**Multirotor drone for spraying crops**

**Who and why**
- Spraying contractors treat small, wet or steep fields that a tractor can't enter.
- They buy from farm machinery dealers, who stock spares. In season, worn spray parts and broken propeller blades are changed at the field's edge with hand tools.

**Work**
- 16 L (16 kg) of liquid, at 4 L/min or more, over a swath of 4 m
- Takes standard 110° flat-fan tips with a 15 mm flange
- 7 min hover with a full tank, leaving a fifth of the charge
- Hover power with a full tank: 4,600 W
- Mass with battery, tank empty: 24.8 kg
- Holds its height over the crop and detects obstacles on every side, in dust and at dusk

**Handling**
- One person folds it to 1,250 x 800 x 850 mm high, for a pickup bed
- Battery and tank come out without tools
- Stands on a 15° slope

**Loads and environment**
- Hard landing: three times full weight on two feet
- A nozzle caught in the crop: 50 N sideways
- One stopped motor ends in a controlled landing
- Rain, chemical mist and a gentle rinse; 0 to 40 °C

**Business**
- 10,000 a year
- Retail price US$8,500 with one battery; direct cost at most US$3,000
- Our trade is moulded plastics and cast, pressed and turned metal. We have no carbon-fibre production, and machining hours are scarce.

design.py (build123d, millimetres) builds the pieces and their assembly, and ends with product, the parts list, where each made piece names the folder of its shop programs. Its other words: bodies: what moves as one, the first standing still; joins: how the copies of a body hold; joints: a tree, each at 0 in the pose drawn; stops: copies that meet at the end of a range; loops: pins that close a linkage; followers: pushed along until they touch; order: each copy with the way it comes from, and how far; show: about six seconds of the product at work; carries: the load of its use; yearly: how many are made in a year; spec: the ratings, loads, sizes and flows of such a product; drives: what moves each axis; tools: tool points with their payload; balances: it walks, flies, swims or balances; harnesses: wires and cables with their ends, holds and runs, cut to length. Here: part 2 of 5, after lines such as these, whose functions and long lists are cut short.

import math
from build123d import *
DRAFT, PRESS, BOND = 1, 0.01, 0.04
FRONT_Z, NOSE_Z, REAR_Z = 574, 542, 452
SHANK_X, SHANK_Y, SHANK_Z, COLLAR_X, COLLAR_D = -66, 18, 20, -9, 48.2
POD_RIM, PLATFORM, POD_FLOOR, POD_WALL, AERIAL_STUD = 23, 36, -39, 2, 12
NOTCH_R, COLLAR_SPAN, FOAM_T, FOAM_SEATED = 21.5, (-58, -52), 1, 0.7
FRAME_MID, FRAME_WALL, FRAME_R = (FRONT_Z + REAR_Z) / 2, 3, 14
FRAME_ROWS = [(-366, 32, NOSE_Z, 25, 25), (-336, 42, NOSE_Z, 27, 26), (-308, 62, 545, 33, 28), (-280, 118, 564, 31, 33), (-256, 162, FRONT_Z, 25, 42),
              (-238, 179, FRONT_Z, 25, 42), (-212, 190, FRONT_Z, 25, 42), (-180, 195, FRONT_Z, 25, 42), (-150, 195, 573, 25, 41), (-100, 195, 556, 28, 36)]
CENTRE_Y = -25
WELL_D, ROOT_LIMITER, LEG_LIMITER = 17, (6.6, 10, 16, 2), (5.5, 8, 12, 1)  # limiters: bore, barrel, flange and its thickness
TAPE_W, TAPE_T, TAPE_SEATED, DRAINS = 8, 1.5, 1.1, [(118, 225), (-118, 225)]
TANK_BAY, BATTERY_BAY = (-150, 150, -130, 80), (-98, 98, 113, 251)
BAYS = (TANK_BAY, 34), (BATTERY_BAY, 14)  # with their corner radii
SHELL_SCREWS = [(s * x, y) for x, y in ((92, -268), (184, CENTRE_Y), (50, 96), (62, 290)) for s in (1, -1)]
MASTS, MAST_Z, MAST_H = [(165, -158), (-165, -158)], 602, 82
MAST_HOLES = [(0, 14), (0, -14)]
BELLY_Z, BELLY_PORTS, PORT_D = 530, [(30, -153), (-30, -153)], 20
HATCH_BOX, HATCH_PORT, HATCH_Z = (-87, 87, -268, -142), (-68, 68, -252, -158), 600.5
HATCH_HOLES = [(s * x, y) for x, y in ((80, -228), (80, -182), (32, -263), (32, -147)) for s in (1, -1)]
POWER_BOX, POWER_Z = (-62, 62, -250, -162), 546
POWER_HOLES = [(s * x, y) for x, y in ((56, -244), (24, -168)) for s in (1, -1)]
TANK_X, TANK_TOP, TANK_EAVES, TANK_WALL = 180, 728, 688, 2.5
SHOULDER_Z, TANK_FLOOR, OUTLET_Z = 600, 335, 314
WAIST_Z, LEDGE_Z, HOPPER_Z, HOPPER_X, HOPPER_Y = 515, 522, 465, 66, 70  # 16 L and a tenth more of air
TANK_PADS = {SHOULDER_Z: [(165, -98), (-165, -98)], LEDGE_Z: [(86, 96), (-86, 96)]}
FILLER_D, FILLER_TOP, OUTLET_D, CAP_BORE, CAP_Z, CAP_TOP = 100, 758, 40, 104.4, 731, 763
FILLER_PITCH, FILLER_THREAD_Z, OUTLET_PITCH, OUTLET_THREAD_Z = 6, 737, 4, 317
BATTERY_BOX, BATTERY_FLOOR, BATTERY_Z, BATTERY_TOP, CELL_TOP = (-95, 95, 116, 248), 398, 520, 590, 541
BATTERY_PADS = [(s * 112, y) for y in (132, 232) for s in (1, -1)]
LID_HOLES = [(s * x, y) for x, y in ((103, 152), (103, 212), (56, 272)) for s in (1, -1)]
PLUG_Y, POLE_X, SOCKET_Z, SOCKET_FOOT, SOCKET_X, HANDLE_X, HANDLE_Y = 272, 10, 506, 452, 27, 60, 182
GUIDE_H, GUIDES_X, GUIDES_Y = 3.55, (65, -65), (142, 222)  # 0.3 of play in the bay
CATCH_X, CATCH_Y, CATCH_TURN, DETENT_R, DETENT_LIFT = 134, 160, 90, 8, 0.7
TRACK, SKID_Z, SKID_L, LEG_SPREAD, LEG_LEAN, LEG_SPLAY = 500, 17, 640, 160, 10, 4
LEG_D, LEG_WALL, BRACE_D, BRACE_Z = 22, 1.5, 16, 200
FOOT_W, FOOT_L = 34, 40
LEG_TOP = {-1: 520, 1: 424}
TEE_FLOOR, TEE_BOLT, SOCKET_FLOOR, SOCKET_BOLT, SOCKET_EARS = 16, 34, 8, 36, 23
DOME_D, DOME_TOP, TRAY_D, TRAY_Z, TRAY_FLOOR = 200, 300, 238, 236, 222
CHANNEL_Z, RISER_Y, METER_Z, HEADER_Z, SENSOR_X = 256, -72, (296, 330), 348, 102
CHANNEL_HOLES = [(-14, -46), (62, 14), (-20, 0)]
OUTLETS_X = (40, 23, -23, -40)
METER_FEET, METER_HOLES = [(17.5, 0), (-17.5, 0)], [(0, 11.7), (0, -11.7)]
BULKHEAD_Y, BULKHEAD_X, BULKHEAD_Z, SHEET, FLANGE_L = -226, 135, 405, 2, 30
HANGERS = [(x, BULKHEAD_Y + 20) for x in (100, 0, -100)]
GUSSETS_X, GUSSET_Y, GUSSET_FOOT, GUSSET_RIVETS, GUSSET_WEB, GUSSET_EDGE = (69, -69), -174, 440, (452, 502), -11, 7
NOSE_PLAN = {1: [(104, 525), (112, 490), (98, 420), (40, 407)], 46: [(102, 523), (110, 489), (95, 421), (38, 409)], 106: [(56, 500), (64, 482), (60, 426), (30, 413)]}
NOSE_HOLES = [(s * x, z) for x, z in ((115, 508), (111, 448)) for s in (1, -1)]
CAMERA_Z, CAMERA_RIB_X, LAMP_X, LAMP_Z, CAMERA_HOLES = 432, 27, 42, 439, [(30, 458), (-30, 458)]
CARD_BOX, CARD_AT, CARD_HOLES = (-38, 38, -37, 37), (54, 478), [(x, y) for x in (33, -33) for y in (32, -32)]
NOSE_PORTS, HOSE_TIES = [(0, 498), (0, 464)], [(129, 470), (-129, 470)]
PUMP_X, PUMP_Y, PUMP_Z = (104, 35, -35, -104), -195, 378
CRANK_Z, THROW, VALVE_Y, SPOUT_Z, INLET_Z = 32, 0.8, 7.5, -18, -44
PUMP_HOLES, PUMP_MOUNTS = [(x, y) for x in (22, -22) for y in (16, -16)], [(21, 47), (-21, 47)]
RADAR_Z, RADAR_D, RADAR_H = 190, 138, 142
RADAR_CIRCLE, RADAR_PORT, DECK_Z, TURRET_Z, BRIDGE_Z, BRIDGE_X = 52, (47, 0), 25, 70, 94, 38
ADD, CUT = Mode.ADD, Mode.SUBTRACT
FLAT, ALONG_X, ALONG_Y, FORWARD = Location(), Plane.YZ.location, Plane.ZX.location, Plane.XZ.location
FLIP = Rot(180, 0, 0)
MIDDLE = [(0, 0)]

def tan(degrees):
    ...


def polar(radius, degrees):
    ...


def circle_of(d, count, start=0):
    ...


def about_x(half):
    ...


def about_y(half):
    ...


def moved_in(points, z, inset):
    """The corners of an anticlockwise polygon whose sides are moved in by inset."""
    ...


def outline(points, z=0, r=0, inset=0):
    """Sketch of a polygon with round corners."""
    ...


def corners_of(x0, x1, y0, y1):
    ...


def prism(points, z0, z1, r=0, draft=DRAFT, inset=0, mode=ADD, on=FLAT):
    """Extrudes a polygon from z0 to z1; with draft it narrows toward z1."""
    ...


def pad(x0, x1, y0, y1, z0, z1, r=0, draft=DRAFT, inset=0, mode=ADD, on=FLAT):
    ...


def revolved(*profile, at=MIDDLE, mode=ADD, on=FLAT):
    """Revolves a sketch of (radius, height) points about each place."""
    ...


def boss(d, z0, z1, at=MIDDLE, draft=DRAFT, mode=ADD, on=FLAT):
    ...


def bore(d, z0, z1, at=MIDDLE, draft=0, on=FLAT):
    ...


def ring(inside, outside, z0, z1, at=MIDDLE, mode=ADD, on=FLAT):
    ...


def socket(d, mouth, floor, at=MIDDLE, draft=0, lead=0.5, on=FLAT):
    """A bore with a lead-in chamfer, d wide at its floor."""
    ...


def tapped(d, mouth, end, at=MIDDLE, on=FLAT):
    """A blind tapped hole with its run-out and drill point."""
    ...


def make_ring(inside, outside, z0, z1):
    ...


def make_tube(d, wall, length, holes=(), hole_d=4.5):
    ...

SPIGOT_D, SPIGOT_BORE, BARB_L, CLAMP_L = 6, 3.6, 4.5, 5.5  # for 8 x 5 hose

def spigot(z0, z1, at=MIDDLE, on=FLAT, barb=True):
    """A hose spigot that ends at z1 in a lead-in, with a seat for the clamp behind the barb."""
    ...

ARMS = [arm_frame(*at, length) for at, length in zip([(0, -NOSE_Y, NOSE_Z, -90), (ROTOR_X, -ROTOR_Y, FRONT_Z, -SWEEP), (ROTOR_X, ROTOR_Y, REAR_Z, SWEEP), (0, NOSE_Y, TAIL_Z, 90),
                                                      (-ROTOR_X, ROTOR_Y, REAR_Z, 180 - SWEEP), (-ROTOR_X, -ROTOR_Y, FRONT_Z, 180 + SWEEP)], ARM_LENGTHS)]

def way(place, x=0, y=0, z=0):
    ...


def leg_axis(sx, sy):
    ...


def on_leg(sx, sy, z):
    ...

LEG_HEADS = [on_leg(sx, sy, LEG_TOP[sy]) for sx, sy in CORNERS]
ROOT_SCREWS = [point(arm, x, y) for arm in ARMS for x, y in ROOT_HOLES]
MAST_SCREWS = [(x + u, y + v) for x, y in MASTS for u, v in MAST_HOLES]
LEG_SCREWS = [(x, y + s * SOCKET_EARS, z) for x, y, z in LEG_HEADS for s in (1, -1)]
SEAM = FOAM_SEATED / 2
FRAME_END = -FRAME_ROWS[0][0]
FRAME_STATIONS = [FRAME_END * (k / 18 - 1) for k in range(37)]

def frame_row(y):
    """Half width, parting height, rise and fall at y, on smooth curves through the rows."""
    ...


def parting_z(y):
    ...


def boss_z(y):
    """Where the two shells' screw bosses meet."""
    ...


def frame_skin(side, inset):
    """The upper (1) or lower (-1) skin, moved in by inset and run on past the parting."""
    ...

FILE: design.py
def past_parting(side, lift=0.0):
    """All that lies on the other side of the frame's parting."""
    reach, line = 500, [Vector(-500, y, frame_row(y)[1] + side * lift) for y in (-FRAME_END - 15, *FRAME_STATIONS, FRAME_END + 15)]
    a, b, far = line[0], line[-1], FRAME_MID - side * reach
    rest = Wire.make_polygon([b, (-reach, reach, b.Z), (-reach, reach, far), (-reach, -reach, far), (-reach, -reach, a.Z), a], close=False)
    return Solid.extrude(Face(Wire([Edge.make_spline(line), *rest.edges()])), (2 * reach, 0, 0))


def frame_form(side, inset):
    """Skin, raised pads, bays and screw wells, all moved in by inset; a shell is the form less the form one wall further in."""
    with BuildPart() as raised:
        if side > 0:
            pads = [(52, MAST_Z, MASTS), (20, BATTERY_Z, BATTERY_PADS), (26, CATCH_Z, [(CATCH_X, CATCH_Y), (-CATCH_X, CATCH_Y)]), *((22, z, at) for z, at in TANK_PADS.items())]
            for d, z, places in pads:
                for x, y in places:
                    boss(d - 2 * inset, z - inset, parting_z(y) + 10, [(x, y)], -2)
            pad(*HATCH_BOX, HATCH_Z - inset, HATCH_Z - 12, 12, -3, inset)
            pad(-37, 37, PLUG_Y - 12, PLUG_Y + 12, SOCKET_Z - inset, SOCKET_Z - 24, 7, -3, inset)
        else:
            pad(-118, 118, BULKHEAD_Y, -137, BELLY_Z + inset, BELLY_Z + 20, 10, -3, inset)
            for x, y, z in LEG_HEADS:
                pad(x - 14, x + 14, y - SOCKET_EARS - 11, y + SOCKET_EARS + 11, z + inset, z + 33, 13, -1.5, inset)
    with BuildPart() as sunk:
        for end in (1, -1):
            z = parting_z(end * FRAME_END)
            pad(-80, 80, *sorted((end * (FRAME_END - 0.3), end * (FRAME_END + 20))), z - 12 * side, z + 40 * side, 0, -DRAFT, -inset)
        for bay, r in BAYS:
            z = parting_z(bay[2 + (side > 0)]) - 12 * side
            pad(*bay, z, z + 170 * side, r, -0.6, -inset)
        for x, y, z in ROOT_SCREWS:
            boss(WELL_D + 2 * inset, z + side * (SHANK_Z + FRAME_WALL - inset), z + side * 50, [(x, y)], -3)
        for x, y in SHELL_SCREWS if side > 0 else []:
            boss(8.5 + 1.4 * inset, boss_z(y) + FRAME_WALL - inset, boss_z(y) + 60, [(x, y)], -DRAFT)
    with BuildPart() as form:
        add(frame_skin(side, inset))
        add(raised.part, clean=False)
        add(sunk.part, clean=False, mode=CUT)
    return form.part


def root_windows():
    y, z = SHANK_Y + TAPE_SEATED - 0.2, SHANK_Z + TAPE_SEATED
    window = outline(about_y([(y - 0.1, z), (y + 0.15, 0), (y - 0.1, -z)]), -22)
    window = window.fillet_2d(9.3 + TAPE_SEATED, [corner for corner in window.vertices() if abs(corner.Y) > 1])
    with BuildPart() as windows:
        for arm in ARMS:
            extrude(arm * ALONG_X * window, 28, dir=way(arm, x=1))
    return windows.part


def make_root_band():
    with BuildPart() as band:
        for inset, mode in ((0.2 - TAPE_T, ADD), (0.2, CUT)):
            pad(-SHANK_Y, SHANK_Y, -SHANK_Z, SHANK_Z, 0, -TAPE_W, 9.3, 0, inset, mode)
    return band.part


def seam_layer():
    with BuildPart() as layer:
        add(past_parting(1, FOAM_T / 2))
        add(past_parting(1, -FOAM_T / 2), mode=CUT)
    return layer.part


def flank_seal(hand, k):
    """Tape on the outer seam: from the nose root to a front root (0), or on from there to the rear root (1)."""
    width = lambda y: frame_row(y)[0]
    edges = [[(hand * (width(y) - inset * math.hypot(1, (width(y + 1) - width(y - 1)) / 2)), y, REAR_Z - 20) for y in FRAME_STATIONS] for inset in (0, FRAME_WALL)]
    band = Face(Wire([*map(Edge.make_spline, edges), *(Edge.make_line(edges[0][n], edges[1][n]) for n in (0, -1))]))
    with BuildPart() as seal:
        extrude(band, FRONT_Z - REAR_Z + 40, dir=(0, 0, 1))
        pad(*sorted((0, hand * (FRAME_ROWS[0][1] - 1))), 0.3 - FRAME_END, 0.3 + FRAME_WALL - FRAME_END, NOSE_Z - 5, NOSE_Z + 5, draft=0)
        add(seam_layer(), mode=Mode.INTERSECT)
        add(root_windows(), mode=CUT)
    return seal.solids().sort_by(Axis.Y)[k]


def bay_seal(bay, r):
    with BuildPart() as seal:
        for inset, mode in ((-0.5 - FRAME_WALL, ADD), (-0.5, CUT)):
            pad(*bay, REAR_Z - 20, FRONT_Z + 20, r, 0, inset, mode)
        add(seam_layer(), mode=Mode.INTERSECT)
    return seal.part


def make_limiter(inside, barrel, flange, thick):
    """Takes a screw's preload through the shell, and nips the wall by 0.04."""
    with BuildPart() as limiter:
        ring(inside, barrel + 0.08, -FRAME_WALL, 0)
        ring(inside, flange, -0.04, thick)
    return limiter.part


RIB = 0.8  # half the thickness of a rib's edge


def root_webs(side):
    """Webs that lead the side roots' bolt loads from their deep wells into the skin."""
    with BuildPart() as web:
        pad(-118, -6, -1.2, 1.2, SHANK_Z + 0.6, 46, draft=-0.6)
        split(bisect_by=Plane((SHANK_X, 0, SHANK_Z + 0.6), z_dir=(tan(24), 0, 1)))
    return [ARMS[k] * Rot(90 - 90 * side, 0, 0) * web.part for k in ((2, 4) if side > 0 else (1, 5))]


def hatch_port(grow=0.0):
    with BuildPart() as port:
        pad(*HATCH_PORT, HATCH_Z + 1, FRONT_Z + 10, 8, -DRAFT, -grow)
    return port.part


def make_frame_top(machined=True):
    with BuildPart() as inside:
        add(root_webs(1))
        boss(6.5, HATCH_Z - 9, HATCH_Z, HATCH_HOLES, -DRAFT)
        boss(6.5, MAST_Z - 9, MAST_Z, MAST_SCREWS, -DRAFT)
        for catch in CATCHES:
            boss(11, -10, -1, draft=-DRAFT, on=catch)
            boss(7.5, -7, -1, [(DETENT_R, 0)], -DRAFT, on=catch)
        for x in (-92, 92):
            pad(x - RIB, x + RIB, -262, -120, FRONT_Z + 14, FRONT_Z + 30, draft=-0.6)
        for y in (-240, -205, -170):
            pad(-120, 120, y - RIB, y + RIB, FRONT_Z + 15, FRONT_Z + 30, draft=-0.6)
    with BuildPart() as holes:
        for x, y, z in ROOT_SCREWS if machined else []:
            boss(ROOT_LIMITER[1], z, z + 30, [(x, y)], 0)
        for x, y in SHELL_SCREWS:
            boss(4.5, boss_z(y) - 1, boss_z(y) + 5, [(x, y)], 0)
        add(hatch_port())
        boss(2.4, HATCH_Z + 1, HATCH_Z - 10, HATCH_HOLES, 0.55)
        boss(16, MAST_Z - 11, MAST_Z + 1, MASTS, 0)
        boss(2.4, MAST_Z + 1, MAST_Z - 10, MAST_SCREWS, 0.55)
        for catch in CATCHES:
            boss(6, 1, -7.5, draft=0, on=catch)
            boss(4, 1, -5, [(DETENT_R, 0)], 0, on=catch)
        pad(*PLUG_BOX, SOCKET_Z - 5, SOCKET_Z + 1, 1, 0, -TAPE_SEATED)
    with BuildPart() as pegs:
        for catch in CATCHES:
            boss(3, -1, 1.8, [(-DETENT_R, 0)], on=catch)
    with BuildPart() as shell:
        add(frame_form(1, 0))
        add(frame_form(1, FRAME_WALL) - inside.part, clean=False, mode=CUT)
        add(past_parting(1, SEAM), clean=False, mode=CUT)
        add([root_windows(), holes.part], clean=False, mode=CUT)
        add(pegs.part, clean=False)
    return shell.part


def make_frame_bottom(machined=True):
    with BuildPart() as inside:
        add(root_webs(-1))
        for x, y in SHELL_SCREWS:
            boss(8.4, boss_z(y), boss_z(y) - 55, [(x, y)], -0.6)
        boss(6.5, POWER_Z, BELLY_Z - 5, POWER_HOLES, -DRAFT)
        boss(7, SOCKET_FOOT, SOCKET_FOOT - 30, PLUG_SCREWS, -DRAFT)
        for x in (-80, 80):
            pad(x - RIB, x + RIB, -256, -120, BELLY_Z + 12, BELLY_Z - 5, draft=-0.6)
        for y, z, reach in ((-232, BELLY_Z + 11, 150), (-184, BELLY_Z + 11, 130), (96, 456, 130), (262, REAR_Z - 14, 130)):
            pad(-reach, reach, y - RIB, y + RIB, z, z - 20, draft=-0.6)
    with BuildPart() as heads:
        for x, y in SHELL_SCREWS:
            boss(7.8, boss_z(y), boss_z(y) - 14, [(x, y)], -0.6)
    with BuildPart() as holes:
        for x, y, z in ROOT_SCREWS if machined else []:
            boss(ROOT_LIMITER[1], z, z - 30, [(x, y)], 0)
        for x, y in SHELL_SCREWS:
            boss(3.6, boss_z(y) + 1, boss_z(y) - round(frame_row(y)[3]), [(x, y)], 0.55)
        for x, y, z in LEG_SCREWS:
            boss(LEG_LIMITER[1], z - 1, z + 5, [(x, y)], 0)
        boss(2.4, SOCKET_FOOT + 1, SOCKET_FOOT - 17, PLUG_SCREWS, 0.55)
        boss(3, REAR_Z - 30, REAR_Z - 18, DRAINS, 0)
        boss(2.4, POWER_Z + 1, POWER_Z - 11, POWER_HOLES, 0.55)
        boss(4.5, BELLY_Z - 1, BELLY_Z + 4, HANGERS + GUSSET_SCREWS, 0)
        boss(PORT_D, BELLY_Z - 1, BELLY_Z + 4, BELLY_PORTS, 0)
    with BuildPart() as shell:
        add(frame_form(-1, 0))
        add(frame_form(-1, FRAME_WALL) - inside.part, clean=False, mode=CUT)
        add([past_parting(-1, SEAM), root_windows()], clean=False, mode=CUT)
        add(heads.part, clean=False)
        add(holes.part, clean=False, mode=CUT)
    return shell.part


HATCH_BAND = (-6, -1)


def make_hatch():
    """Covers the power board and its plugs; eight feet set the gasket's squeeze."""
    with BuildPart() as hatch:
        pad(*HATCH_BOX, 1, 3.5, 12, 2)
        boss(7, 1, 0, HATCH_HOLES)
        bore(3.4, 0, 3.5, HATCH_HOLES, -DRAFT)
    return hatch.part


def make_hatch_gasket():
    with BuildPart() as gasket:
        for inset, mode in zip(HATCH_BAND, (ADD, CUT)):
            pad(*HATCH_PORT, 0, 1.5, 8, 0, inset, mode)
    return gasket.part


def make_antenna_foot():
    """Located by its spigot and held by two screws; the cap is set in with a sealant that peels for service."""
    with BuildPart() as foot:
        revolved((5.5, -3), (7.4, -3), (7.9, -2.5), (7.9, 0), (25.5, 0), (24.6, 15), (22, 15), (21.6, 2.5), (5.6, 2.5))
        bore(3.4, 0, 2.5, MAST_HOLES)
    return foot.part


def make_antenna_cap():
    with BuildPart() as cap:
        revolved((19.4, 10), (21.78, 10), (21.94, 15), (24.4, 15), (24, 16.6), (18.8, 18), (12.4, MAST_H - 2), (10.4, MAST_H), (0, MAST_H), (0, MAST_H - 2), (10.2, MAST_H - 2), (16.9, 16), (19.2, 15))
    return cap.part


def make_satellite_antenna():
    with BuildPart() as antenna:
        revolved((0, 2.5), (10.5, 2.5), (10.5, 6), (9, 6), (9, 62), (0, 62))
    return antenna.part


def make_radio_aerial():
    with BuildPart() as aerial:
        revolved((0, AERIAL_STUD), (3, AERIAL_STUD), (3, 0), (6.5, 0), (6.5, -8), (5.6, -10), (4.4, -103), (3, -105), (0, -105))
    return aerial.part


# ---------------------------------------------------------------- tank and battery

def tank_form():
    front, back = TANK_BAY[2] + 3, TANK_BAY[3] - 3
    with BuildPart() as head:
        with BuildSketch(Plane.XZ.offset(1 - front)):
            with BuildLine():
                Polyline((-TANK_X, TANK_EAVES), (-TANK_X, SHOULDER_Z), (TANK_X, SHOULDER_Z), (TANK_X, TANK_EAVES))
                ThreePointArc((TANK_X, TANK_EAVES), (0, TANK_TOP), (-TANK_X, TANK_EAVES))
            make_face()
        extrude(amount=front - back - 30)
        fillet(head.edges(), 16)
    with BuildPart() as ledge:
        pad(-108, 108, 0, back + 27, LEDGE_Z, SHOULDER_Z + 40, draft=0)
        fillet(ledge.edges(), 8)
    with BuildPart() as form:
        plan = corners_of(TANK_BAY[0] + 3, TANK_BAY[1] - 3, front, back)
        floor = corners_of(-56, 56, CENTRE_Y - 48, CENTRE_Y + 48)
        loft([outline(floor, TANK_FLOOR - 5, 40, 12), outline(floor, TANK_FLOOR, 40), outline(corners_of(-HOPPER_X, HOPPER_X, CENTRE_Y - HOPPER_Y, CENTRE_Y + HOPPER_Y), HOPPER_Z, 34),
              outline(plan, WAIST_Z, 34), outline(plan, SHOULDER_Z + 30, 34)], ruled=True)
        fillet(form.edges().filter_by_position(Axis.Z, WAIST_Z - 1, WAIST_Z + 1), 6)
        add(ledge.part)
        fillet(form.edges(Select.NEW).filter_by(lambda edge: edge.center().Z < SHOULDER_Z + 20), 2)
        add(head.part)
        fillet(form.edges(Select.NEW), 2)
        boss(FILLER_D, TANK_EAVES, FILLER_TOP, [(0, CENTRE_Y)], 0)
        boss(OUTLET_D, OUTLET_Z, TANK_FLOOR, [(0, CENTRE_Y)], 0)
    return form.part


def neck_thread(d, pitch, z, turns, play=0.0):
    """The coarse ridge on a blown neck of diameter d."""
    r, crest = d / 2, d / 2 + 0.3 * pitch + play
    path = Wire([Edge.make_helix(pitch, pitch, r, (0, 0, z + pitch * k)) for k in range(turns)])
    section = Wire.make_polygon([(x, 0, z + h) for x, h in about_x([(crest, 0.15 * pitch + play), (r - 0.1 * pitch, 0.32 * pitch + play)])])
    return Solid.sweep(Face(section), path, is_frenet=True)


def tank_threads():
    return [neck_thread(*size).translate((0, CENTRE_Y, 0)) for size in ((FILLER_D, FILLER_PITCH, FILLER_THREAD_Z, 3), (OUTLET_D, OUTLET_PITCH, OUTLET_THREAD_Z, 2))]


def make_tank():
    with BuildPart() as tank:
        add(tank_form())
        mouths = tank.faces().sort_by(Axis.Z)
        offset(amount=-TANK_WALL, openings=[mouths[0], mouths[-1]])
        add(tank_threads(), clean=False)
    return tank.part


CAP_LUG_Z, CAP_CEILING, CAP_GASKET = 746, FILLER_TOP + 1.7, (FILLER_D - 12, CAP_BORE + 0.2)
CAP_TEETH, TOOTH_H = [(angle, FILLER_THREAD_Z + FILLER_PITCH * (angle / 360 + 0.5) + 1.2) for angle in (60, 180, 300)], 2.2


def tooth_window(angle, z, top=CAP_TOP + 1):
    """The room of the pin that forms a tooth's upper face."""
    with BuildPart() as window:
        pad(FILLER_D / 2 + 0.2, CAP_BORE / 2 + 0.4, -7.1, 7.1, z, top, draft=-0.6, on=Rot(0, 0, angle))
    return window.part


def make_tank_cap():
    """Three teeth run in the neck's thread."""
    r = CAP_BORE / 2
    with BuildPart() as cap:
        revolved((r + 0.8, CAP_Z), (r + 2.6, CAP_Z), (r + 3, CAP_LUG_Z), (r + 2.6, CAP_TOP - 1.5), (r + 1.3, CAP_TOP), (4, CAP_TOP), (4, CAP_CEILING), (r, CAP_CEILING), (r + 0.27, CAP_Z + 0.6))
        for k in range(12):
            pad(r + 1.5, 63, -2, 2, CAP_LUG_Z, CAP_TOP - 1.6, 1, 2, on=Rot(0, 0, 30 * k))
        for angle, z in CAP_TEETH:
            pad(FILLER_D / 2 + 0.3, r + 1, -7, 7, z - TOOTH_H, z, draft=0, on=Rot(0, 0, angle))
            add(tooth_window(angle, z), mode=CUT)  # outside the seal
    return cap.part


def make_cap_gasket():
    return make_ring(*CAP_GASKET, 0, 2)


def make_tank_vent():
    with BuildPart() as vent:
        revolved((0, -6), (3.6, -6), (4.7, -3.4), (4.15, -3.4), (4.15, 0), (6, 0), (6, 3), (4, 5), (0, 5))
    return vent.part


COUPLING_D, COUPLING_Z, COUPLING_SEAL, POPPET_LIFT, OUTLET_SEAT = 20, 284, 293, 6, OUTLET_Z - 1.25


def make_tank_valve():
    with BuildPart() as valve:
        revolved((6, COUPLING_Z), (6.6, COUPLING_Z), (COUPLING_D / 2 - 0.1, COUPLING_Z + 5), (COUPLING_D / 2 - 0.1, 304), (25, 308), (25, OUTLET_Z + 13), (OUTLET_D / 2 + 0.3, OUTLET_Z + 13), (OUTLET_D / 2 + 0.3, OUTLET_SEAT),
                 (15.4, OUTLET_SEAT), (15.4, OUTLET_Z), (13, OUTLET_Z), (13, OUTLET_Z + 8), (6, OUTLET_Z + 8))
        ring(17, COUPLING_D, COUPLING_SEAL - 1.4, COUPLING_SEAL + 1.4, mode=CUT)
        add(neck_thread(OUTLET_D, OUTLET_PITCH, OUTLET_THREAD_Z - OUTLET_PITCH / 4, 4, 0.3).rotate(Axis.Z, -90), clean=False, mode=CUT)
    return valve.part


def make_strainer():
    with BuildPart() as strainer:
        revolved((12.96, 0), (15, 0), (14, 48), (0, 48), (0, 47), (12.96, 47))
        for k in range(3):
            pad(-20, 20, -2, 2, 12, 42, draft=0, mode=CUT, on=Rot(0, 0, 60 * k))
    return strainer.part


BATTERY_WALL, LID_Z = 2.5, BATTERY_Z + 3
BATTERY_FLANGE = about_y([(62, 292), (120, 250), (120, BATTERY_BOX[2] - 4)])
LID_FLANGE = about_y([(60, 290), (109, 246), (109, BATTERY_BOX[2] - 2)])
PLUG_BOX = (-19, 19, PLUG_Y - 7, PLUG_Y + 7)
PLUG_SCREWS = [(SOCKET_X, PLUG_Y), (-SOCKET_X, PLUG_Y)]
BUTTON_AT, BAR_Y, CATCH_Z = (0, 226), 230, LID_Z + 0.2
CATCHES = [Pos(s * CATCH_X, CATCH_Y, CATCH_Z) * Rot(0, 0, 90 - 90 * s) for s in (1, -1)]
LID_SEAL, LID_BAND = about_y([(39.5, 284.5), (39.5, 245.5), (92.5, 245.5), (92.5, 118.5)]), (-3, 0)


def lid_seal_plan(inset):
    return [(p.X, p.Y) for p in moved_in(LID_SEAL, 0, inset)]


def guide_rib():
    """Stands on a wall that lies at y = 0, and runs out at the bottom as a lead-in."""
    lean = lambda z: (LID_Z - z) * tan(0.6)
    with BuildPart() as rib:
        loft([outline(corners_of(-half, half, -1 - lean(z), high - lean(z)), z) for half, high, z in ((1.7, GUIDE_H, BATTERY_Z + 1), (0.75, GUIDE_H, BATTERY_FLOOR + 22), (0.6, -0.1, BATTERY_FLOOR + 6))], ruled=True)
    return rib.part


def case_form(inset):
    with BuildPart() as form:
        pad(*BATTERY_BOX, LID_Z, BATTERY_FLOOR + inset, 12, 0.6, inset)
        chamfer(form.faces().sort_by(Axis.Z)[0].edges(), 4 - 0.6 * inset)
    return form.part


def make_battery_case():
    """Eight ribs centre it in the bay before the contacts meet, and carry its side loads."""
    x0, x1, y0, y1 = BATTERY_BOX
    walls = [*((x, y, turn) for x in GUIDES_X for y, turn in ((y1, 0), (y0, 180))), *((x, y, turn) for y in GUIDES_Y for x, turn in ((x0, 90), (x1, -90)))]
    with BuildPart() as case:
        add(case_form(0))
        add([Pos(x, y) * Rot(0, 0, turn) * guide_rib() for x, y, turn in walls])
        prism(BATTERY_FLANGE, LID_Z, BATTERY_Z, 10)
        add(case_form(BATTERY_WALL), mode=CUT)
        pad(*PLUG_BOX, BATTERY_Z, LID_Z, 1, 0, -0.2, CUT)
        bore(3.4, BATTERY_Z, LID_Z, LID_HOLES + PLUG_SCREWS)
    return case.part


def lid_form(inset):
    with BuildPart() as form:
        pad(*BATTERY_BOX, LID_Z, BATTERY_TOP - inset, 12, 1.5, inset)
        chamfer(form.faces().sort_by(Axis.Z)[-1].edges(), 7 - 0.6 * inset)
        pad(-42, 42, 230, 287, LID_Z, 555 - inset, 8, 2, inset)
    return form.part


def make_battery_lid():
    with BuildPart() as room:
        add(lid_form(BATTERY_WALL))
        for y in (HANDLE_Y - 7, HANDLE_Y + 7):
            pad(-100, 100, y - 0.6, y + 0.6, BATTERY_TOP - 17, BATTERY_TOP, draft=-0.6, mode=CUT)
    with BuildPart() as lid:
        add(lid_form(0))
        prism(LID_FLANGE, LID_Z, LID_Z + 2.5, 10)
        boss(7, LID_Z, LID_Z + 11, LID_HOLES)
        add(room.part, mode=CUT)
        prism(lid_seal_plan(LID_BAND[0] - 0.3), LID_Z, LID_Z + FOAM_SEATED, 6, 3, mode=CUT)
        bore(2.4, LID_Z, LID_Z + 9, LID_HOLES, 0.55)
        bore(5.5, BATTERY_TOP - 3, BATTERY_TOP, [(HANDLE_X, HANDLE_Y), (-HANDLE_X, HANDLE_Y)])
        bore(12, BATTERY_TOP - 3, BATTERY_TOP, [BUTTON_AT])
    return lid.part


def make_lid_gasket():
    with BuildPart() as gasket:
        for inset, mode in zip(LID_BAND, (ADD, CUT)):
            prism(lid_seal_plan(inset), 0, FOAM_T, 6, 0, mode=mode)
    return gasket.part


HANDLE_D, HANDLE_H, HANDLE_R = 10, 46, 22


def make_battery_handle():
    with BuildPart() as handle:
        with BuildLine(Plane.XZ):
            FilletPolyline((-HANDLE_X, 0), (-HANDLE_X, HANDLE_H), (HANDLE_X, HANDLE_H), (HANDLE_X, 0), radius=HANDLE_R)
        with BuildSketch(), Locations((-HANDLE_X, 0)):
            Circle(HANDLE_D / 2)
        sweep()
        tapped(5, 0, 10, [(HANDLE_X, 0), (-HANDLE_X, 0)])
    return handle.part


def make_cell_stack():
    with BuildPart() as cells:
        pad(*BATTERY_BOX, BATTERY_FLOOR + BATTERY_WALL, CELL_TOP - 9, 12, 0, 6.5)
        pad(-70, 70, 150, 238, CELL_TOP - 9, CELL_TOP - 5, 3, 0)
        boss(10, CELL_TOP - 5, CELL_TOP, [(POLE_X, BAR_Y), (-POLE_X, BAR_Y)], 0)
        bore(4, CELL_TOP - 8, CELL_TOP, [(POLE_X, BAR_Y), (-POLE_X, BAR_Y)])
    return cells.part


def make_battery_plug():
    with BuildPart() as plug:
        pad(*PLUG_BOX, BATTERY_Z, CELL_TOP, 1, 0)
        pad(-33, 33, PLUG_Y - 8, PLUG_Y + 8, LID_Z, LID_Z + 6, 4, 0)
        for x in (POLE_X, -POLE_X):
            pad(x - 7.5, x + 7.5, PLUG_Y - 1.53, PLUG_Y + 1.53, BATTERY_Z, BATTERY_Z + 12, draft=0, mode=CUT)
            pad(x - 8.4, x + 8.4, PLUG_Y - 2.5, PLUG_Y + 2.5, BATTERY_Z, BATTERY_Z + 2, draft=30, mode=CUT)
            bore(4, CELL_TOP - 8, CELL_TOP, [(x, PLUG_Y)])
        bore(3, LID_Z, LID_Z + 6, PLUG_SCREWS)
    return plug.part


def make_battery_socket():
    """Stands in the lower shell with its leads; the upper shell lifts off over it."""
    with BuildPart() as part:
        pad(*PLUG_BOX, SOCKET_FOOT, BATTERY_Z - 0.5, 1, 0)
        pad(-33, 33, PLUG_Y - 7, PLUG_Y + 7, SOCKET_FOOT, SOCKET_FOOT + 3, 4, 0)
        for x in (POLE_X, -POLE_X):
            pad(x - 7, x + 7, PLUG_Y - 1.5, PLUG_Y + 1.5, BATTERY_Z - 1, BATTERY_Z + 9, draft=0)
            pad(x - 7, x + 7, PLUG_Y - 1.5, PLUG_Y + 1.5, BATTERY_Z + 9, BATTERY_Z + 11, draft=25)
        bore(3.4, SOCKET_FOOT, SOCKET_FOOT + 3, PLUG_SCREWS)
    return part.part


def make_socket_band():
    with BuildPart() as band:
        for inset, mode in ((-TAPE_T, ADD), (0, CUT)):
            pad(*PLUG_BOX, SOCKET_Z + 2 - TAPE_W, SOCKET_Z + 2, 1, 0, inset, mode)
    return band.part


BUS_BAR = (-7, 7, -8, PLUG_Y - BAR_Y + 8)


def make_bus_bar():
    with BuildPart() as bar:
        pad(*BUS_BAR, 0, SHEET, 3, 0)
        bore(4.5, 0, SHEET, [(0, 0), (0, PLUG_Y - BAR_Y)])
    return bar.part


def make_power_button():
    with BuildPart() as button:
        revolved((0, -12), (6, -12), (6, 0), (8, 0), (7, 1.5), (5, 1.5), (5, 2.5), (0, 2.5))
    return button.part


def make_battery_catch():
    """A quarter-turn button: a peg in its groove ends the turn, and a sprung ball drops into a dimple at either end."""
    with BuildPart() as catch:
        pad(-22, 17, -12, 12, 0, 4, 8)
        for x0, x1 in ((-19, -7.5), (7.5, 15.5)):
            pad(x0, x1, -1.5, 1.5, 3, 14, 1)
        bore(6.2, 0, 4, draft=-DRAFT)
        with BuildSketch():
            SlotArc(Edge.make_circle(DETENT_R, start_angle=181 - CATCH_TURN, end_angle=179), 3.3)
        extrude(amount=2, mode=CUT)
        revolved((0, 0), (1.35, 0), (0.45, 0.9), (0, 0.9), at=[polar(DETENT_R, 0), polar(DETENT_R, -CATCH_TURN)], mode=CUT)
    return catch.part


def make_detent_body():
    with BuildPart() as body:
        boss(4.08, -5, 0, draft=0)
        bore(3.1, -4.2, 0)
    return body.part


def make_detent_ball():
    with BuildPart() as ball, Locations((0, 0, DETENT_LIFT - 1.5)):
        Sphere(1.5)
    return ball.part


def make_catch_screw():
    with BuildPart() as screw:
        revolved((0, -7), (2.5, -7), (2.5, 0), (3, 0), (3, 4.5), (5.5, 4.5), (5.5, 8.5), (0, 8.5))
        prism(circle_of(3.5, 6), 6, 8.5, draft=0, mode=CUT)
    return screw.part


# ---------------------------------------------------------------- landing gear

def leg_length(sy):
    return round((on_leg(1, sy, LEG_TOP[sy]) - leg_axis(1, sy)[0]).length - TEE_FLOOR - SOCKET_FLOOR, 1)


def leg_holes(sy):
    return [TEE_BOLT - TEE_FLOOR, leg_length(sy) + SOCKET_FLOOR - SOCKET_BOLT]


BRACE_BOLT = round((on_leg(1, 1, BRACE_Z) - leg_axis(1, 1)[0]).length - TEE_FLOOR, 1)
BRACE_L = round(2 * (on_leg(1, 1, BRACE_Z).X - TEE_FLOOR), 1)
BRACE_Y = round(on_leg(1, 1, BRACE_Z).Y - CENTRE_Y, 2)
BRACE_HOLES = [TEE_BOLT - TEE_FLOOR, BRACE_L - TEE_BOLT + TEE_FLOOR]
SKID_HOLES = [SKID_L / 2 - LEG_SPREAD, SKID_L / 2 + LEG_SPREAD]


def leg(sy):
    with BuildPart() as tube:
        add(make_tube(LEG_D, LEG_WALL, leg_length(sy), leg_holes(sy)))
        bore(4.5, -LEG_D, LEG_D, [(0, BRACE_BOLT)], on=ALONG_X)
    return tube.part


def make_front_leg():
    return leg(-1)


def make_rear_leg():
    return leg(1)


def make_skid():
    return make_tube(LEG_D, LEG_WALL, SKID_L, SKID_HOLES)


def make_cross_brace():
    with BuildPart() as brace:
        add(make_tube(BRACE_D, LEG_WALL, BRACE_L, BRACE_HOLES))
        bore(4.5, -BRACE_D, BRACE_D, [(0, BRACE_L / 2)], on=Rot(0, 0, -LEG_SPLAY) * ALONG_X)
    return brace.part


def leg_frame(sx, sy, origin):
    """z up the leg, y across the aircraft."""
    up = leg_axis(sx, sy)[1]
    across = Vector(1, 0, 0).rotate(Axis.Y, -sx * LEG_LEAN)
    return Plane(origin, x_dir=across.cross(up), z_dir=up).location


SOCKET_FLANGE = leg_frame(1, -1, (0, 0, 0)).inverse()


def make_leg_socket_a(machined=True):
    with BuildPart() as part:
        boss(LEG_D + 7, 5, -50)
        split(bisect_by=Plane(SOCKET_FLANGE * FLIP))
        prism(about_y([(6, SOCKET_EARS + 8), (15.5, 8), (15.5, -8), (6, -SOCKET_EARS - 8)]), 0, -6.5, 5, 12, on=SOCKET_FLANGE)
        socket(LEG_D + 0.1, -50, -SOCKET_FLOOR + 0.2, draft=0.6)
        bore(LEG_D - 4, -SOCKET_FLOOR - 1, 6, draft=2)
        if machined:
            bore(5, -7, 0, [(0, SOCKET_EARS), (0, -SOCKET_EARS)], on=SOCKET_FLANGE)
            bore(4.5, -20, 20, [(-SOCKET_BOLT, 0)], on=ALONG_Y)
    return part.part


def make_leg_socket_b(machined=True):
    return mirror(make_leg_socket_a(machined), Plane.YZ)


def make_foot_pad():
    with BuildPart() as foot:
        pad(-SKID_Z, 13, -FOOT_W / 2, FOOT_W / 2, -FOOT_L, 4, 6, 0)
        socket(LEG_D - 0.6, -FOOT_L, 0, lead=0.8)
    return foot.part


BRACKET_TOP = BRACE_Z + 11
RADAR_SCREWS = circle_of(RADAR_CIRCLE, 4, 45)


def bracket_form(inset):
    with BuildPart() as form:
        pad(-16, 16, -BRACE_Y - 13, BRACE_Y + 13, RADAR_Z - inset, BRACKET_TOP - inset, 5, 1.5, inset)
        boss(76 - 2 * inset, RADAR_Z - inset, BRACKET_TOP - inset, draft=1.5)
    return form.part


def brace_notches():
    with BuildPart() as notches:
        for y in (BRACE_Y, -BRACE_Y):
            prism([(y - 8.9, BRACE_Z - 30), (y + 8.9, BRACE_Z - 30), (y + 8, BRACE_Z + 8), (y - 8, BRACE_Z + 8)], -20, 20, 7.9, 0, on=ALONG_X)
    return notches.part


def make_radar_bracket():
    with BuildPart() as room:
        add(bracket_form(3))
        bore(9, RADAR_Z, BRACKET_TOP, RADAR_SCREWS, -DRAFT)
        for y in (-110, -70, 70, 110):
            pad(-20, 20, y - 0.8, y + 0.8, RADAR_Z + 2, BRACKET_TOP, draft=-0.6, mode=CUT)
    with BuildPart() as bracket:
        add(bracket_form(0))
        add([room.part, brace_notches()], mode=CUT)
        bore(5, RADAR_Z, BRACKET_TOP, RADAR_SCREWS, 0.6)
        bore(4.5, BRACE_Z, BRACKET_TOP, [(0, BRACE_Y), (0, -BRACE_Y)])
    return bracket.part


# ---------------------------------------------------------------- sump, flow meter and manifold

DOME_HOLES, DOME_Z, SENSOR_SCREW = circle_of(DOME_D + 12, 3, 60), TRAY_Z + 2.5, (111, 0)
TRAY_DRAIN = (-34, 0)  # opens the wall of the well down to its floor, on the side away from the radar's cable


def make_sump_tray():
    with BuildPart() as tray:
        revolved((0, BRACKET_TOP), (35, BRACKET_TOP), (37, TRAY_FLOOR), (76, TRAY_FLOOR), (86, TRAY_Z), (TRAY_D / 2, TRAY_Z), (TRAY_D / 2, DOME_Z), (84.7, DOME_Z),
                 (74.7, TRAY_FLOOR + 2.5), (35, TRAY_FLOOR + 2.5), (33, BRACKET_TOP + 2.5), (0, BRACKET_TOP + 2.5))
        for x, y in CHANNEL_HOLES:
            floor = 2 + (TRAY_FLOOR if math.hypot(x, y) > 37 else BRACKET_TOP)
            boss(6.4, CHANNEL_Z - 1.5, floor, [(x, y)], -0.6)
            bore(2.5, CHANNEL_Z - 1.5, CHANNEL_Z - 22, [(x, y)], 0.55)
        bore(4.5, BRACKET_TOP, BRACKET_TOP + 3, RADAR_SCREWS)
        bore(3.4, TRAY_Z, DOME_Z, DOME_HOLES + [SENSOR_SCREW])
        bore(8, TRAY_Z, BRACKET_TOP, [TRAY_DRAIN], DRAFT)
    return tray.part


def dome_form(inset):
    with BuildPart() as form:
        with BuildSketch(Plane.XZ.rotated((0, 0, 37))):
            with BuildLine():
                rim, knee, crown = (DOME_D / 2 - inset, DOME_Z - inset), (DOME_D / 2 - 0.6 - inset, DOME_Z + 8), (36, DOME_TOP - inset)
                Polyline(crown, (0, crown[1]), (0, rim[1]), rim, knee)
                RadiusArc(crown, knee, 66 - inset)
            make_face()
        revolve(axis=Axis.Z)
    return form.part


def probe_notch():
    with BuildPart() as notch:
        prism([(-7, TRAY_Z - 9), (7, TRAY_Z - 9), (6, CHANNEL_Z + 6), (-6, CHANNEL_Z + 6)], 88, 104, 5, 0, on=ALONG_X)
    return notch.part


def make_sump_dome():
    with BuildPart() as dome:
        add(dome_form(0))
        for k in range(3):
            pad(DOME_D / 2 - 4, DOME_D / 2 + 6, -1.2, 1.2, DOME_Z, DOME_Z + 8, on=Rot(0, 0, 60 + 120 * k))
        boss(7, DOME_Z, DOME_Z + 10, DOME_HOLES)
        add([dome_form(2), probe_notch()], mode=CUT)
        bore(30, DOME_TOP - 3, DOME_TOP)
        pad(-23.5, 23.5, RISER_Y - 11, RISER_Y + METER_Y, CHANNEL_Z, DOME_TOP, 8, -DRAFT, mode=CUT)
        bore(2.4, DOME_Z, DOME_Z + 8.5, DOME_HOLES, 0.55)
    return dome.part


DRAIN_Y, PROBE_X, RISER_TOP, CUP_TOP = RISER_Y - 16, 86, METER_Z[0], DOME_TOP + 2

def make_sump_channel():
    """Takes the tank's valve, pushes it open with a pin, and leads to the flow meter and the level probe."""
    front, side = Pos(0, 0, CHANNEL_Z) * FORWARD, Pos(0, 0, CHANNEL_Z) * ALONG_X
    with BuildPart() as channel:
        for d, top, at in ((COUPLING_D + 6.5, CUP_TOP, MIDDLE), (18, RISER_TOP, [(0, RISER_Y)])):
            boss(d, CHANNEL_Z, top, at, 0.6)
            boss(d, CHANNEL_Z, CHANNEL_Z - 9, at)
        boss(6.2, RISER_TOP, CHANNEL_Z, METER_FEET, -0.6, on=Pos(0, RISER_Y))
        pad(METER_FEET[1][0], METER_FEET[0][0], RISER_Y - 1.2, RISER_Y + 1.2, CHANNEL_Z, RISER_TOP - 2, draft=0.6)
        bore(2.4, RISER_TOP, RISER_TOP - 9, METER_FEET, 0.55, Pos(0, RISER_Y))
        boss(14, 0, -DRAIN_Y, draft=0, on=front)
        boss(14, 0, PROBE_X, draft=0, on=side)
        for x, y in CHANNEL_HOLES:
            for high in (1.5, -1.5):
                boss(18, CHANNEL_Z, CHANNEL_Z + high, [(x, y)])
        socket(COUPLING_D - 0.75, CUP_TOP, CHANNEL_Z - 6.5, draft=0.55, lead=1.2)  # 20.1 at the seal
        socket(11.2, RISER_TOP, CHANNEL_Z - 6.5, [(0, RISER_Y)], 0.55)
        bore(9.8, -DRAIN_Y, 0, draft=0.55, on=front)
        bore(10, -DRAIN_Y, -DRAIN_Y - 8, on=front)
        socket(8.4, PROBE_X, 0, draft=0.55, on=side)
        boss(6, CHANNEL_Z - 7, COUPLING_Z + POPPET_LIFT, draft=1.5)
        bore(3.4, CHANNEL_Z - 2, CHANNEL_Z + 2, CHANNEL_HOLES)
    return channel.part


def make_port_plug():
    with BuildPart() as plug:
        revolved((0, -7), (4.4, -7), (5.04, -6.4), (5.04, 0), (7, 0), (7, 2), (3.5, 2), (3.3, -5.5), (0, -5.5))
    return plug.part


METER_Y, METER_SEALS = 15.5, (METER_Z[0] - 4.5, METER_Z[1] + 4.5)


def make_flow_meter():
    low, high = METER_Z
    with BuildPart() as meter:
        pad(-14, 14, -METER_Y, METER_Y, low, high, 5, 0)
        pad(-21, 21, -4, 4, low, low + 2.5, 3, 0)
        boss(11.7, low - 8, high + 8, draft=0)
        for z in METER_SEALS:
            ring(9.55, 13, z - 1, z + 1, mode=CUT)
        bore(3.4, low, low + 2.5, METER_FEET)
        bore(3, high - 7, high, METER_HOLES)
        bore(8, low - 8, high + 8)
    return meter.part


HEADER_X, OUTLET_END = 54, HEADER_Z - 22


def make_manifold():
    header, outlets = Pos(0, 0, HEADER_Z) * ALONG_X, [(x, 0) for x in OUTLETS_X]
    with BuildPart() as manifold:
        revolved((0, 6 - HEADER_X), (6, 7 - HEADER_X), (6.8, 9 - HEADER_X), (7.6, HEADER_X), (0, HEADER_X), on=header)
        boss(17, METER_Z[1], HEADER_Z - 8, draft=0)
        revolved((0, HEADER_Z - 8), (8.5, HEADER_Z - 8), (6, HEADER_Z), (0, HEADER_Z))
        spigot(HEADER_Z, OUTLET_END, outlets)
        for reach in (METER_Y, -METER_Y):
            pad(METER_Z[1], METER_Z[1] + 2.5, -4.5, 4.5, 0, reach, draft=0.55, on=ALONG_Y)
        bore(3.4, METER_Z[1], METER_Z[1] + 2.5, METER_HOLES)
        bore(9.8, HEADER_X, 10 - HEADER_X, draft=0.55, on=header)
        bore(10, HEADER_X, HEADER_X - 8, on=header)
        socket(11.9, METER_Z[1], METER_Z[1] + 8.5)
        bore(7.5, METER_Z[1], HEADER_Z, draft=DRAFT)
        bore(SPIGOT_BORE, OUTLET_END, HEADER_Z, outlets, 0.55)
    return manifold.part


SENSOR_LEAD, PROBE_SEAL = (170, 0, 280), PROBE_X - 4.5


def make_level_sensor():
    """Reads the tank's head of liquid as a pressure, at the foot of the sump."""
    with BuildPart() as sensor:
        pad(SENSOR_X, SENSOR_X + 17, -14, 14, DOME_Z, 270, 3, 0)
        pad(SENSOR_X, SENSOR_X + 28, -17, 17, 264, 296, 5, 0)
        revolved((0, 128), (13, 128), (11, 148), (7, 150), (4, SENSOR_LEAD[0]), (0, SENSOR_LEAD[0]), at=[SENSOR_LEAD[1:]], on=ALONG_X)
        revolved((0, PROBE_X - 6), (2.5, PROBE_X - 6), (2.5, PROBE_X - 8), (4.9, PROBE_X - 8), (4.9, SENSOR_X), (0, SENSOR_X), at=[(0, CHANNEL_Z)], on=ALONG_X)
        ring(7.55, 11, PROBE_SEAL - 1, PROBE_SEAL + 1, [(0, CHANNEL_Z)], CUT, ALONG_X)
        bore(3, DOME_Z, DOME_Z + 8, [SENSOR_SCREW])
    return sensor.part


# ---------------------------------------------------------------- nose module

BEND_R = 2.5
BULKHEAD_PLAN = [(BULKHEAD_X, BELLY_Z - SHEET - BEND_R), (BULKHEAD_X, 416), (104, 416), (42, BULKHEAD_Z)]
STANDOFFS = [(s * CARD_AT[0] + x, CARD_AT[1] + y) for s in (1, -1) for x, y in CARD_HOLES]
PUMP_SCREWS = [(px + x, PUMP_Z + z) for px in PUMP_X for x, z in PUMP_MOUNTS]
GUSSET_SCREWS, BULKHEAD_RIVETS = [(x, GUSSET_Y) for x in GUSSETS_X], [(x, z) for x in GUSSETS_X for z in GUSSET_RIVETS]
BULKHEAD_HOLES = {4.2: STANDOFFS + NOSE_HOLES + HOSE_TIES + BULKHEAD_RIVETS, 3.4: PUMP_SCREWS, PORT_D: NOSE_PORTS}
HANGER_HOLE = 5.4


def make_bulkhead():
    knee = BULKHEAD_PLAN[0][1]
    with BuildPart() as plate:
        prism(about_y(BULKHEAD_PLAN), 0, -SHEET, draft=0)
        revolve(plate.faces().sort_by(Axis.Y)[-1], Axis((0, knee, -SHEET - BEND_R), (-1, 0, 0)), 90)
        pad(-BULKHEAD_X, BULKHEAD_X, BELLY_Z - SHEET, BELLY_Z, -SHEET - BEND_R, -FLANGE_L, draft=0)
        for d, places in BULKHEAD_HOLES.items():
            bore(d, 0, -SHEET, places)
        bore(HANGER_HOLE, BELLY_Z - SHEET, BELLY_Z, [(BULKHEAD_Y - y, x) for x, y in HANGERS], on=ALONG_Y)
    return plate.part


GUSSET_FRONT, GUSSET_TOP = BULKHEAD_Y + 2 * SHEET + BEND_R, BELLY_Z - SHEET - BEND_R
GUSSET_SPAN, GUSSET_SHOULDER = (GUSSET_Y - 12, GUSSET_Y + 10), GUSSET_RIVETS[1] + 12
GUSSET_PLAN = [(GUSSET_FRONT, GUSSET_FOOT), (GUSSET_FRONT + 10, GUSSET_FOOT), (GUSSET_SPAN[1], GUSSET_SHOULDER), (GUSSET_SPAN[1], GUSSET_TOP), (GUSSET_SPAN[0], GUSSET_TOP),
               (GUSSET_SPAN[0], GUSSET_SHOULDER), (GUSSET_FRONT, GUSSET_SHOULDER)]


def make_gusset():
    """Braces the bulkhead, and the pumps on it, against the belly; x points aft, y up, and the flanges along z."""
    bend = GUSSET_WEB + SHEET + BEND_R
    with BuildPart() as gusset:
        prism(GUSSET_PLAN, GUSSET_WEB, GUSSET_WEB + SHEET, draft=0)
        front, top = gusset.faces().sort_by(Axis.X)[0], gusset.faces().sort_by(Axis.Y)[-1]
        revolve(front, Axis((GUSSET_FRONT, 0, bend), (0, 1, 0)), 90)
        revolve(top, Axis((0, GUSSET_TOP, bend), (1, 0, 0)), 90)
        pad(BULKHEAD_Y + SHEET, BULKHEAD_Y + 2 * SHEET, GUSSET_FOOT, GUSSET_SHOULDER, bend, GUSSET_EDGE, draft=0)
        pad(*GUSSET_SPAN, BELLY_Z - SHEET, BELLY_Z, bend, GUSSET_EDGE, draft=0)
        bore(4.2, BULKHEAD_Y, GUSSET_FRONT, [(y, 0) for y in GUSSET_RIVETS], on=ALONG_X)
        bore(HANGER_HOLE, GUSSET_TOP, BELLY_Z, [(0, GUSSET_Y)], on=ALONG_Y)
    return gusset.part


DAMPER_H = 10


def make_gel_mount():
    """Four carry the flight board at 19 Hz, half the pace of the pumps and rotors."""
    with BuildPart() as mount:
        revolved((0, -4), (1.5, -4), (1.5, 0), (4, 0), (4, DAMPER_H), (1.5, DAMPER_H), (1.5, DAMPER_H - 4.6), (0, DAMPER_H - 4.6))
    return mount.part


NOSE_RIM, NOSE_WAIST, NOSE_FACE = NOSE_PLAN
NOSE_WALL, WINDOW_PLAY = 2.2, 0.2
WINDOWS = [((-22, 22, CAMERA_Z - 11, CAMERA_Z + 11), 6), *(((x - 12, x + 12, LAMP_Z - 4, LAMP_Z + 4), 3) for x in (LAMP_X, -LAMP_X))]  # with their corner radii
LAMP_BAR_X, LAMP_BAR_Z, CAMERA_X, CAMERA_FOOT, CAMERA_SHOULDER = 56, (LAMP_Z - 7, LAMP_Z + 7), 25, CAMERA_Z - 13, NOSE_FACE - NOSE_WALL - FOAM_SEATED
CAMERA_PLAN = [(LAMP_BAR_X, LAMP_BAR_Z[1]), (LAMP_BAR_X, LAMP_BAR_Z[0]), (CAMERA_X, LAMP_BAR_Z[0]), (CAMERA_X, CAMERA_FOOT)]


def nose_form(inset):
    with BuildPart() as form:
        loft([outline(about_y(NOSE_PLAN[NOSE_RIM]), NOSE_RIM - inset, 12, inset), outline(about_y(NOSE_PLAN[NOSE_WAIST]), NOSE_WAIST - 0.3 * inset, 12, inset),
              outline(about_y(NOSE_PLAN[NOSE_FACE]), NOSE_FACE - inset, 10, 0.8 * inset)], ruled=True)
        for x in (30, -30):
            pad(x - 20, x + 20, 488, 497, NOSE_FACE - 6 - inset, NOSE_FACE + 1, 3, -5, -inset, CUT)
    return form.part


def make_nose_cover():
    with BuildPart() as room:
        add(nose_form(NOSE_WALL))
        bore(6.2, NOSE_FACE - 12, NOSE_FACE, CAMERA_HOLES, -DRAFT)
    with BuildPart() as cover:
        add(nose_form(0))
        for x, y in NOSE_HOLES:
            pad(*sorted((x + math.copysign(6, x), x - math.copysign(13, x))), y - 6, y + 6, NOSE_RIM, NOSE_RIM + 3.5, 4)
        boss(7, NOSE_RIM, 0, NOSE_HOLES)
        for x in (CAMERA_RIB_X, -CAMERA_RIB_X):
            pad(x - 1, x + 1, CAMERA_Z - 14, CAMERA_Z + 14, NOSE_FACE - 1, NOSE_FACE + 4, 0.8, 3)
        add(room.part, mode=CUT)
        bore(3.4, 0, NOSE_RIM + 4, NOSE_HOLES, -DRAFT)
        bore(2.4, NOSE_FACE - 12, NOSE_FACE - 2.5, CAMERA_HOLES, 0.55)
        camera_windows(NOSE_FACE - 3, NOSE_FACE, -WINDOW_PLAY, CUT)
    return cover.part


def camera_windows(z0, z1, inset, mode):
    for window, r in WINDOWS:
        pad(*window, z0, z1, r, 0, inset, mode)


def make_camera_unit():
    inside = NOSE_FACE - NOSE_WALL
    with BuildPart() as camera:
        pad(-LAMP_BAR_X, LAMP_BAR_X, *LAMP_BAR_Z, inside - 13, CAMERA_SHOULDER, 3, 0)
        pad(-CAMERA_X, CAMERA_X, CAMERA_FOOT, CAMERA_Z + 15, inside - 24, CAMERA_SHOULDER, 4, 0)
        pad(-36, 36, LAMP_Z, 464, NOSE_FACE - 14.5, NOSE_FACE - 12, 4, 0)
        camera_windows(CAMERA_SHOULDER, NOSE_FACE + 0.5, 0, ADD)
        revolved((0, NOSE_FACE), (9, NOSE_FACE), (8.5, NOSE_FACE + 5), (6.5, NOSE_FACE + 5), (6, NOSE_FACE + 3), (0, NOSE_FACE + 4.5), at=[(0, CAMERA_Z)])
        bore(3.4, NOSE_FACE - 15, NOSE_FACE - 12, CAMERA_HOLES)
    return camera.part


def make_camera_gasket():
    """Closed-cell foam with adhesive on both faces; seals the three windows."""
    with BuildPart() as gasket:
        prism(about_y(CAMERA_PLAN), 0, FOAM_T, 3, 0)
        camera_windows(0, FOAM_T, -WINDOW_PLAY, CUT)
    return gasket.part


GASKET_BAND = (-1, 3.2)


def make_nose_gasket():
    with BuildPart() as gasket:
        for inset, mode in zip(GASKET_BAND, (ADD, CUT)):
            prism(about_y(NOSE_PLAN[NOSE_RIM]), 0, 1.5, 12, 0, inset, mode)
    return gasket.part


def make_grommet(hole, inside, panel):
    with BuildPart() as grommet:
        r = hole / 2
        revolved((inside / 2, -1.5), (r + 0.5, -1.5), (r + 1.5, 0), (r, 0), (r, panel), (r + 2, panel), (r + 2, panel + 1.5), (inside / 2, panel + 1.5))
    return grommet.part


# ---------------------------------------------------------------- diaphragm pumps; the origin lies on top of the diaphragm

PUMP_FRONT, PUMP_BACK, VALVE_Z, HEAD_Z = BULKHEAD_Y + SHEET - PUMP_Y, 19, -9.2, -10
PUMP_PLAN = (-31, 31, -23, 23)
MOUNTS_ON_Y = [(z, x) for x, z in PUMP_MOUNTS]


def make_pump_body():
    with BuildPart() as body:
        revolved((0, 1), (18.4, 1), (18, 52), (16, 54), (0, 54.5))
        for reach in (22, -22):
            pad(0, 3.5, -29, 29, 0, reach, draft=0.6, on=ALONG_Y)
            pad(2, 47, -23, 23, 0, reach / 18, on=ALONG_Y)
        boss(26, 0, PUMP_BACK, [(CRANK_Z, 0)], on=ALONG_Y)
        for reach in (PUMP_BACK, PUMP_FRONT):
            boss(7.6, 0, reach, MOUNTS_ON_Y, on=ALONG_Y)
        for z, x in MOUNTS_ON_Y:
            pad(z - 8.5, z + 8.5, x - 1.3, x + 1.3, 0, PUMP_FRONT, draft=0.6, on=ALONG_Y)
        pad(-28, 28, -21.5, 21.5, 0, 1, draft=0)
        boss(7, 0, HEAD_Z, PUMP_HOLES)
        socket(29.2, 0, 51, draft=0.55)
        socket(19.8, PUMP_BACK, 8, [(CRANK_Z, 0)], DRAFT, on=ALONG_Y)
        for reach in (PUMP_BACK, PUMP_FRONT):
            bore(2.5, reach, math.copysign(1.5, reach), MOUNTS_ON_Y, 0.55, ALONG_Y)
        bore(2.4, HEAD_Z, 2, PUMP_HOLES, 0.55)
    return body.part


MOTOR_END = PUMP_BACK + 38


def make_pump_motor():
    axis = [(CRANK_Z, 0)]
    with BuildPart() as motor:
        revolved((3.05, PUMP_BACK - 3), (9.95, PUMP_BACK - 3), (9.95, PUMP_BACK), (18, PUMP_BACK), (18, MOTOR_END - 2), (16, MOTOR_END), (0, MOTOR_END), (0, PUMP_BACK + 21), (3.05, PUMP_BACK + 21), at=axis, on=ALONG_Y)
        pad(40, 52, -26, 26, PUMP_BACK, PUMP_BACK + 2, 4, 0, on=ALONG_Y)
        bore(3.4, PUMP_BACK, PUMP_BACK + 2, MOUNTS_ON_Y, on=ALONG_Y)
    return motor.part


def d_shaft(d, z0, z1, mode=ADD):
    with BuildSketch(mode=Mode.PRIVATE) as section:
        Circle(d / 2)
        split(bisect_by=Plane.YZ.offset(0.5 - d / 2))
    extrude(Pos(0, 0, z0) * section.sketch, z1 - z0, mode=mode)


def make_pump_shaft():
    with BuildPart() as shaft:
        d_shaft(4, -4, 6)
        boss(6, 6, PUMP_BACK + 20, draft=0)
    return shaft.part


def make_eccentric():
    with BuildPart() as eccentric:
        boss(8 - BOND, -3, 2.5, [(THROW, 0)], 0)
        boss(10.4, 2.5, 6, [(THROW, 0)], 0)
        d_shaft(4 - 2 * PRESS, -3, 6, CUT)
    return eccentric.part


ROD_EYE, ROD_SEAT = 23, 16 - 3 * PRESS
ROD_FOOT = [(0, -2.4), (7.5, -2.3), (7.5, -1.2), (4, -1), (4, -0.1), (9, 0)]


def make_pump_rod(machined=True):
    """A connecting rod round the eccentric's bearing; it rocks 1.4 degrees on the diaphragm and touches nothing else."""
    eye = [(CRANK_Z, THROW)]
    with BuildPart() as rod:
        for reach in (2.5, -2.5):
            boss(ROD_EYE, 0, reach, eye, on=ALONG_Y)
            pad(1, CRANK_Z - 9, -5, 5, 0, 0.8 * reach, on=ALONG_Y)
        revolved(*ROD_FOOT, (9, 1.5), (0, 2.5))
        for reach in (2.5, -2.5):
            bore(ROD_SEAT if machined else 15.4, reach, 0, eye, 0 if machined else DRAFT, ALONG_Y)
    return rod.part


def make_diaphragm():
    """Moulded round the button on the rod's foot; its bead is squeezed between the body and the valve plate."""
    with BuildPart() as diaphragm:
        revolved(*ROD_FOOT, (10, 0), (12.2, -0.8), (14.5, 0), (15.4, 0.25), (18, 0.25), (18, -3.35), (15.4, -3.35), (14.4, -1.5), (12.2, -2.3), (10, -1.5), (9, -3.6), (0, -3.6))
    return diaphragm.part


VALVE_SEATS = [(0, VALVE_Y), (0, -VALVE_Y)]


def make_valve_plate():
    """Its floor follows the diaphragm: the chamber shrinks to half at each stroke, so a dry pump primes itself."""
    with BuildPart() as plate:
        revolved((0, VALVE_Z), (18.6, VALVE_Z), (18.8, -6), (20.4, -5), (20.5, 0), (18.4, 0), (18.3, -3.1), (15.2, -3.1), (14.8, -3.4), (10.6, -3.4), (9.6, -4.7), (0, -4.7))
        pad(-24, -18.6, -12.3, 12.3, 0, -2.5, 1)  # key between two of the body's bosses
        bore(9, VALVE_Z, VALVE_Z + 3, VALVE_SEATS)
        bore(10.8, VALVE_Z + 3, -3, VALVE_SEATS, -2)
    return plate.part


def make_check_valve():
    with BuildPart() as valve:
        revolved((0, -1.5), (3.7, -1.5), (3.7, -2.8), (4.3, -2.8), (4.85, -1.55), (4.54, -1.55), (4.54, 1.5), (5.2, 1.5), (5.2, 2.1), (4.4, 2.1), (4.4, 1.5), (1, 1.5), (1, 2), (3.8, 2), (0, 2.8))
        bore(2, -1.5, 1.5, circle_of(5.2, 4))
    return valve.part


def make_head_gasket():
    with BuildPart() as gasket:
        pad(*PUMP_PLAN, 0, 1, 5, 0)
        bore(7, 0, 1, PUMP_HOLES)
        bore(11, 0, 1, VALVE_SEATS)
    return gasket.part


SPOUT_ROOT, SPOUT_END, HEAD_FOOT = -24.5, -38, -25


def make_pump_head():
    spout = [(0, SPOUT_Z)]
    with BuildPart() as head:
        pad(*PUMP_PLAN, HEAD_Z, HEAD_FOOT, 5)
        pad(*PUMP_PLAN, HEAD_FOOT, HEAD_Z - 3, 5, inset=2.2, mode=CUT)
        boss(15.6, HEAD_Z, HEAD_FOOT + 1, VALVE_SEATS)
        pad(-3.6, 3.6, SPOUT_ROOT, -12, HEAD_Z, SPOUT_Z - 4)
        spigot(HEAD_FOOT + 2, INLET_Z, VALVE_SEATS[:1], barb=False)
        spigot(21, -SPOUT_END, spout, FORWARD)
        pad(-1.6, 1.6, -22.5, -15, HEAD_Z, HEAD_Z - 4.5, 1, mode=CUT)
        bore(11, HEAD_Z, HEAD_FOOT + 3.5, VALVE_SEATS, DRAFT)
        bore(SPIGOT_BORE, INLET_Z, HEAD_FOOT + 4, VALVE_SEATS[:1], 0.55)
        bore(SPIGOT_BORE, -SPOUT_END, VALVE_Y, spout, 0.55, FORWARD)
        bore(3.4, HEAD_Z, HEAD_Z - 3, PUMP_HOLES)
    return head.part


# ---------------------------------------------------------------- radar

RADAR_EARS, RADAR_POSTS, RADAR_BOARD_HOLES = circle_of(RADAR_D + 10, 4, 45), circle_of(108, 3, 60), circle_of(70, 3, 60)
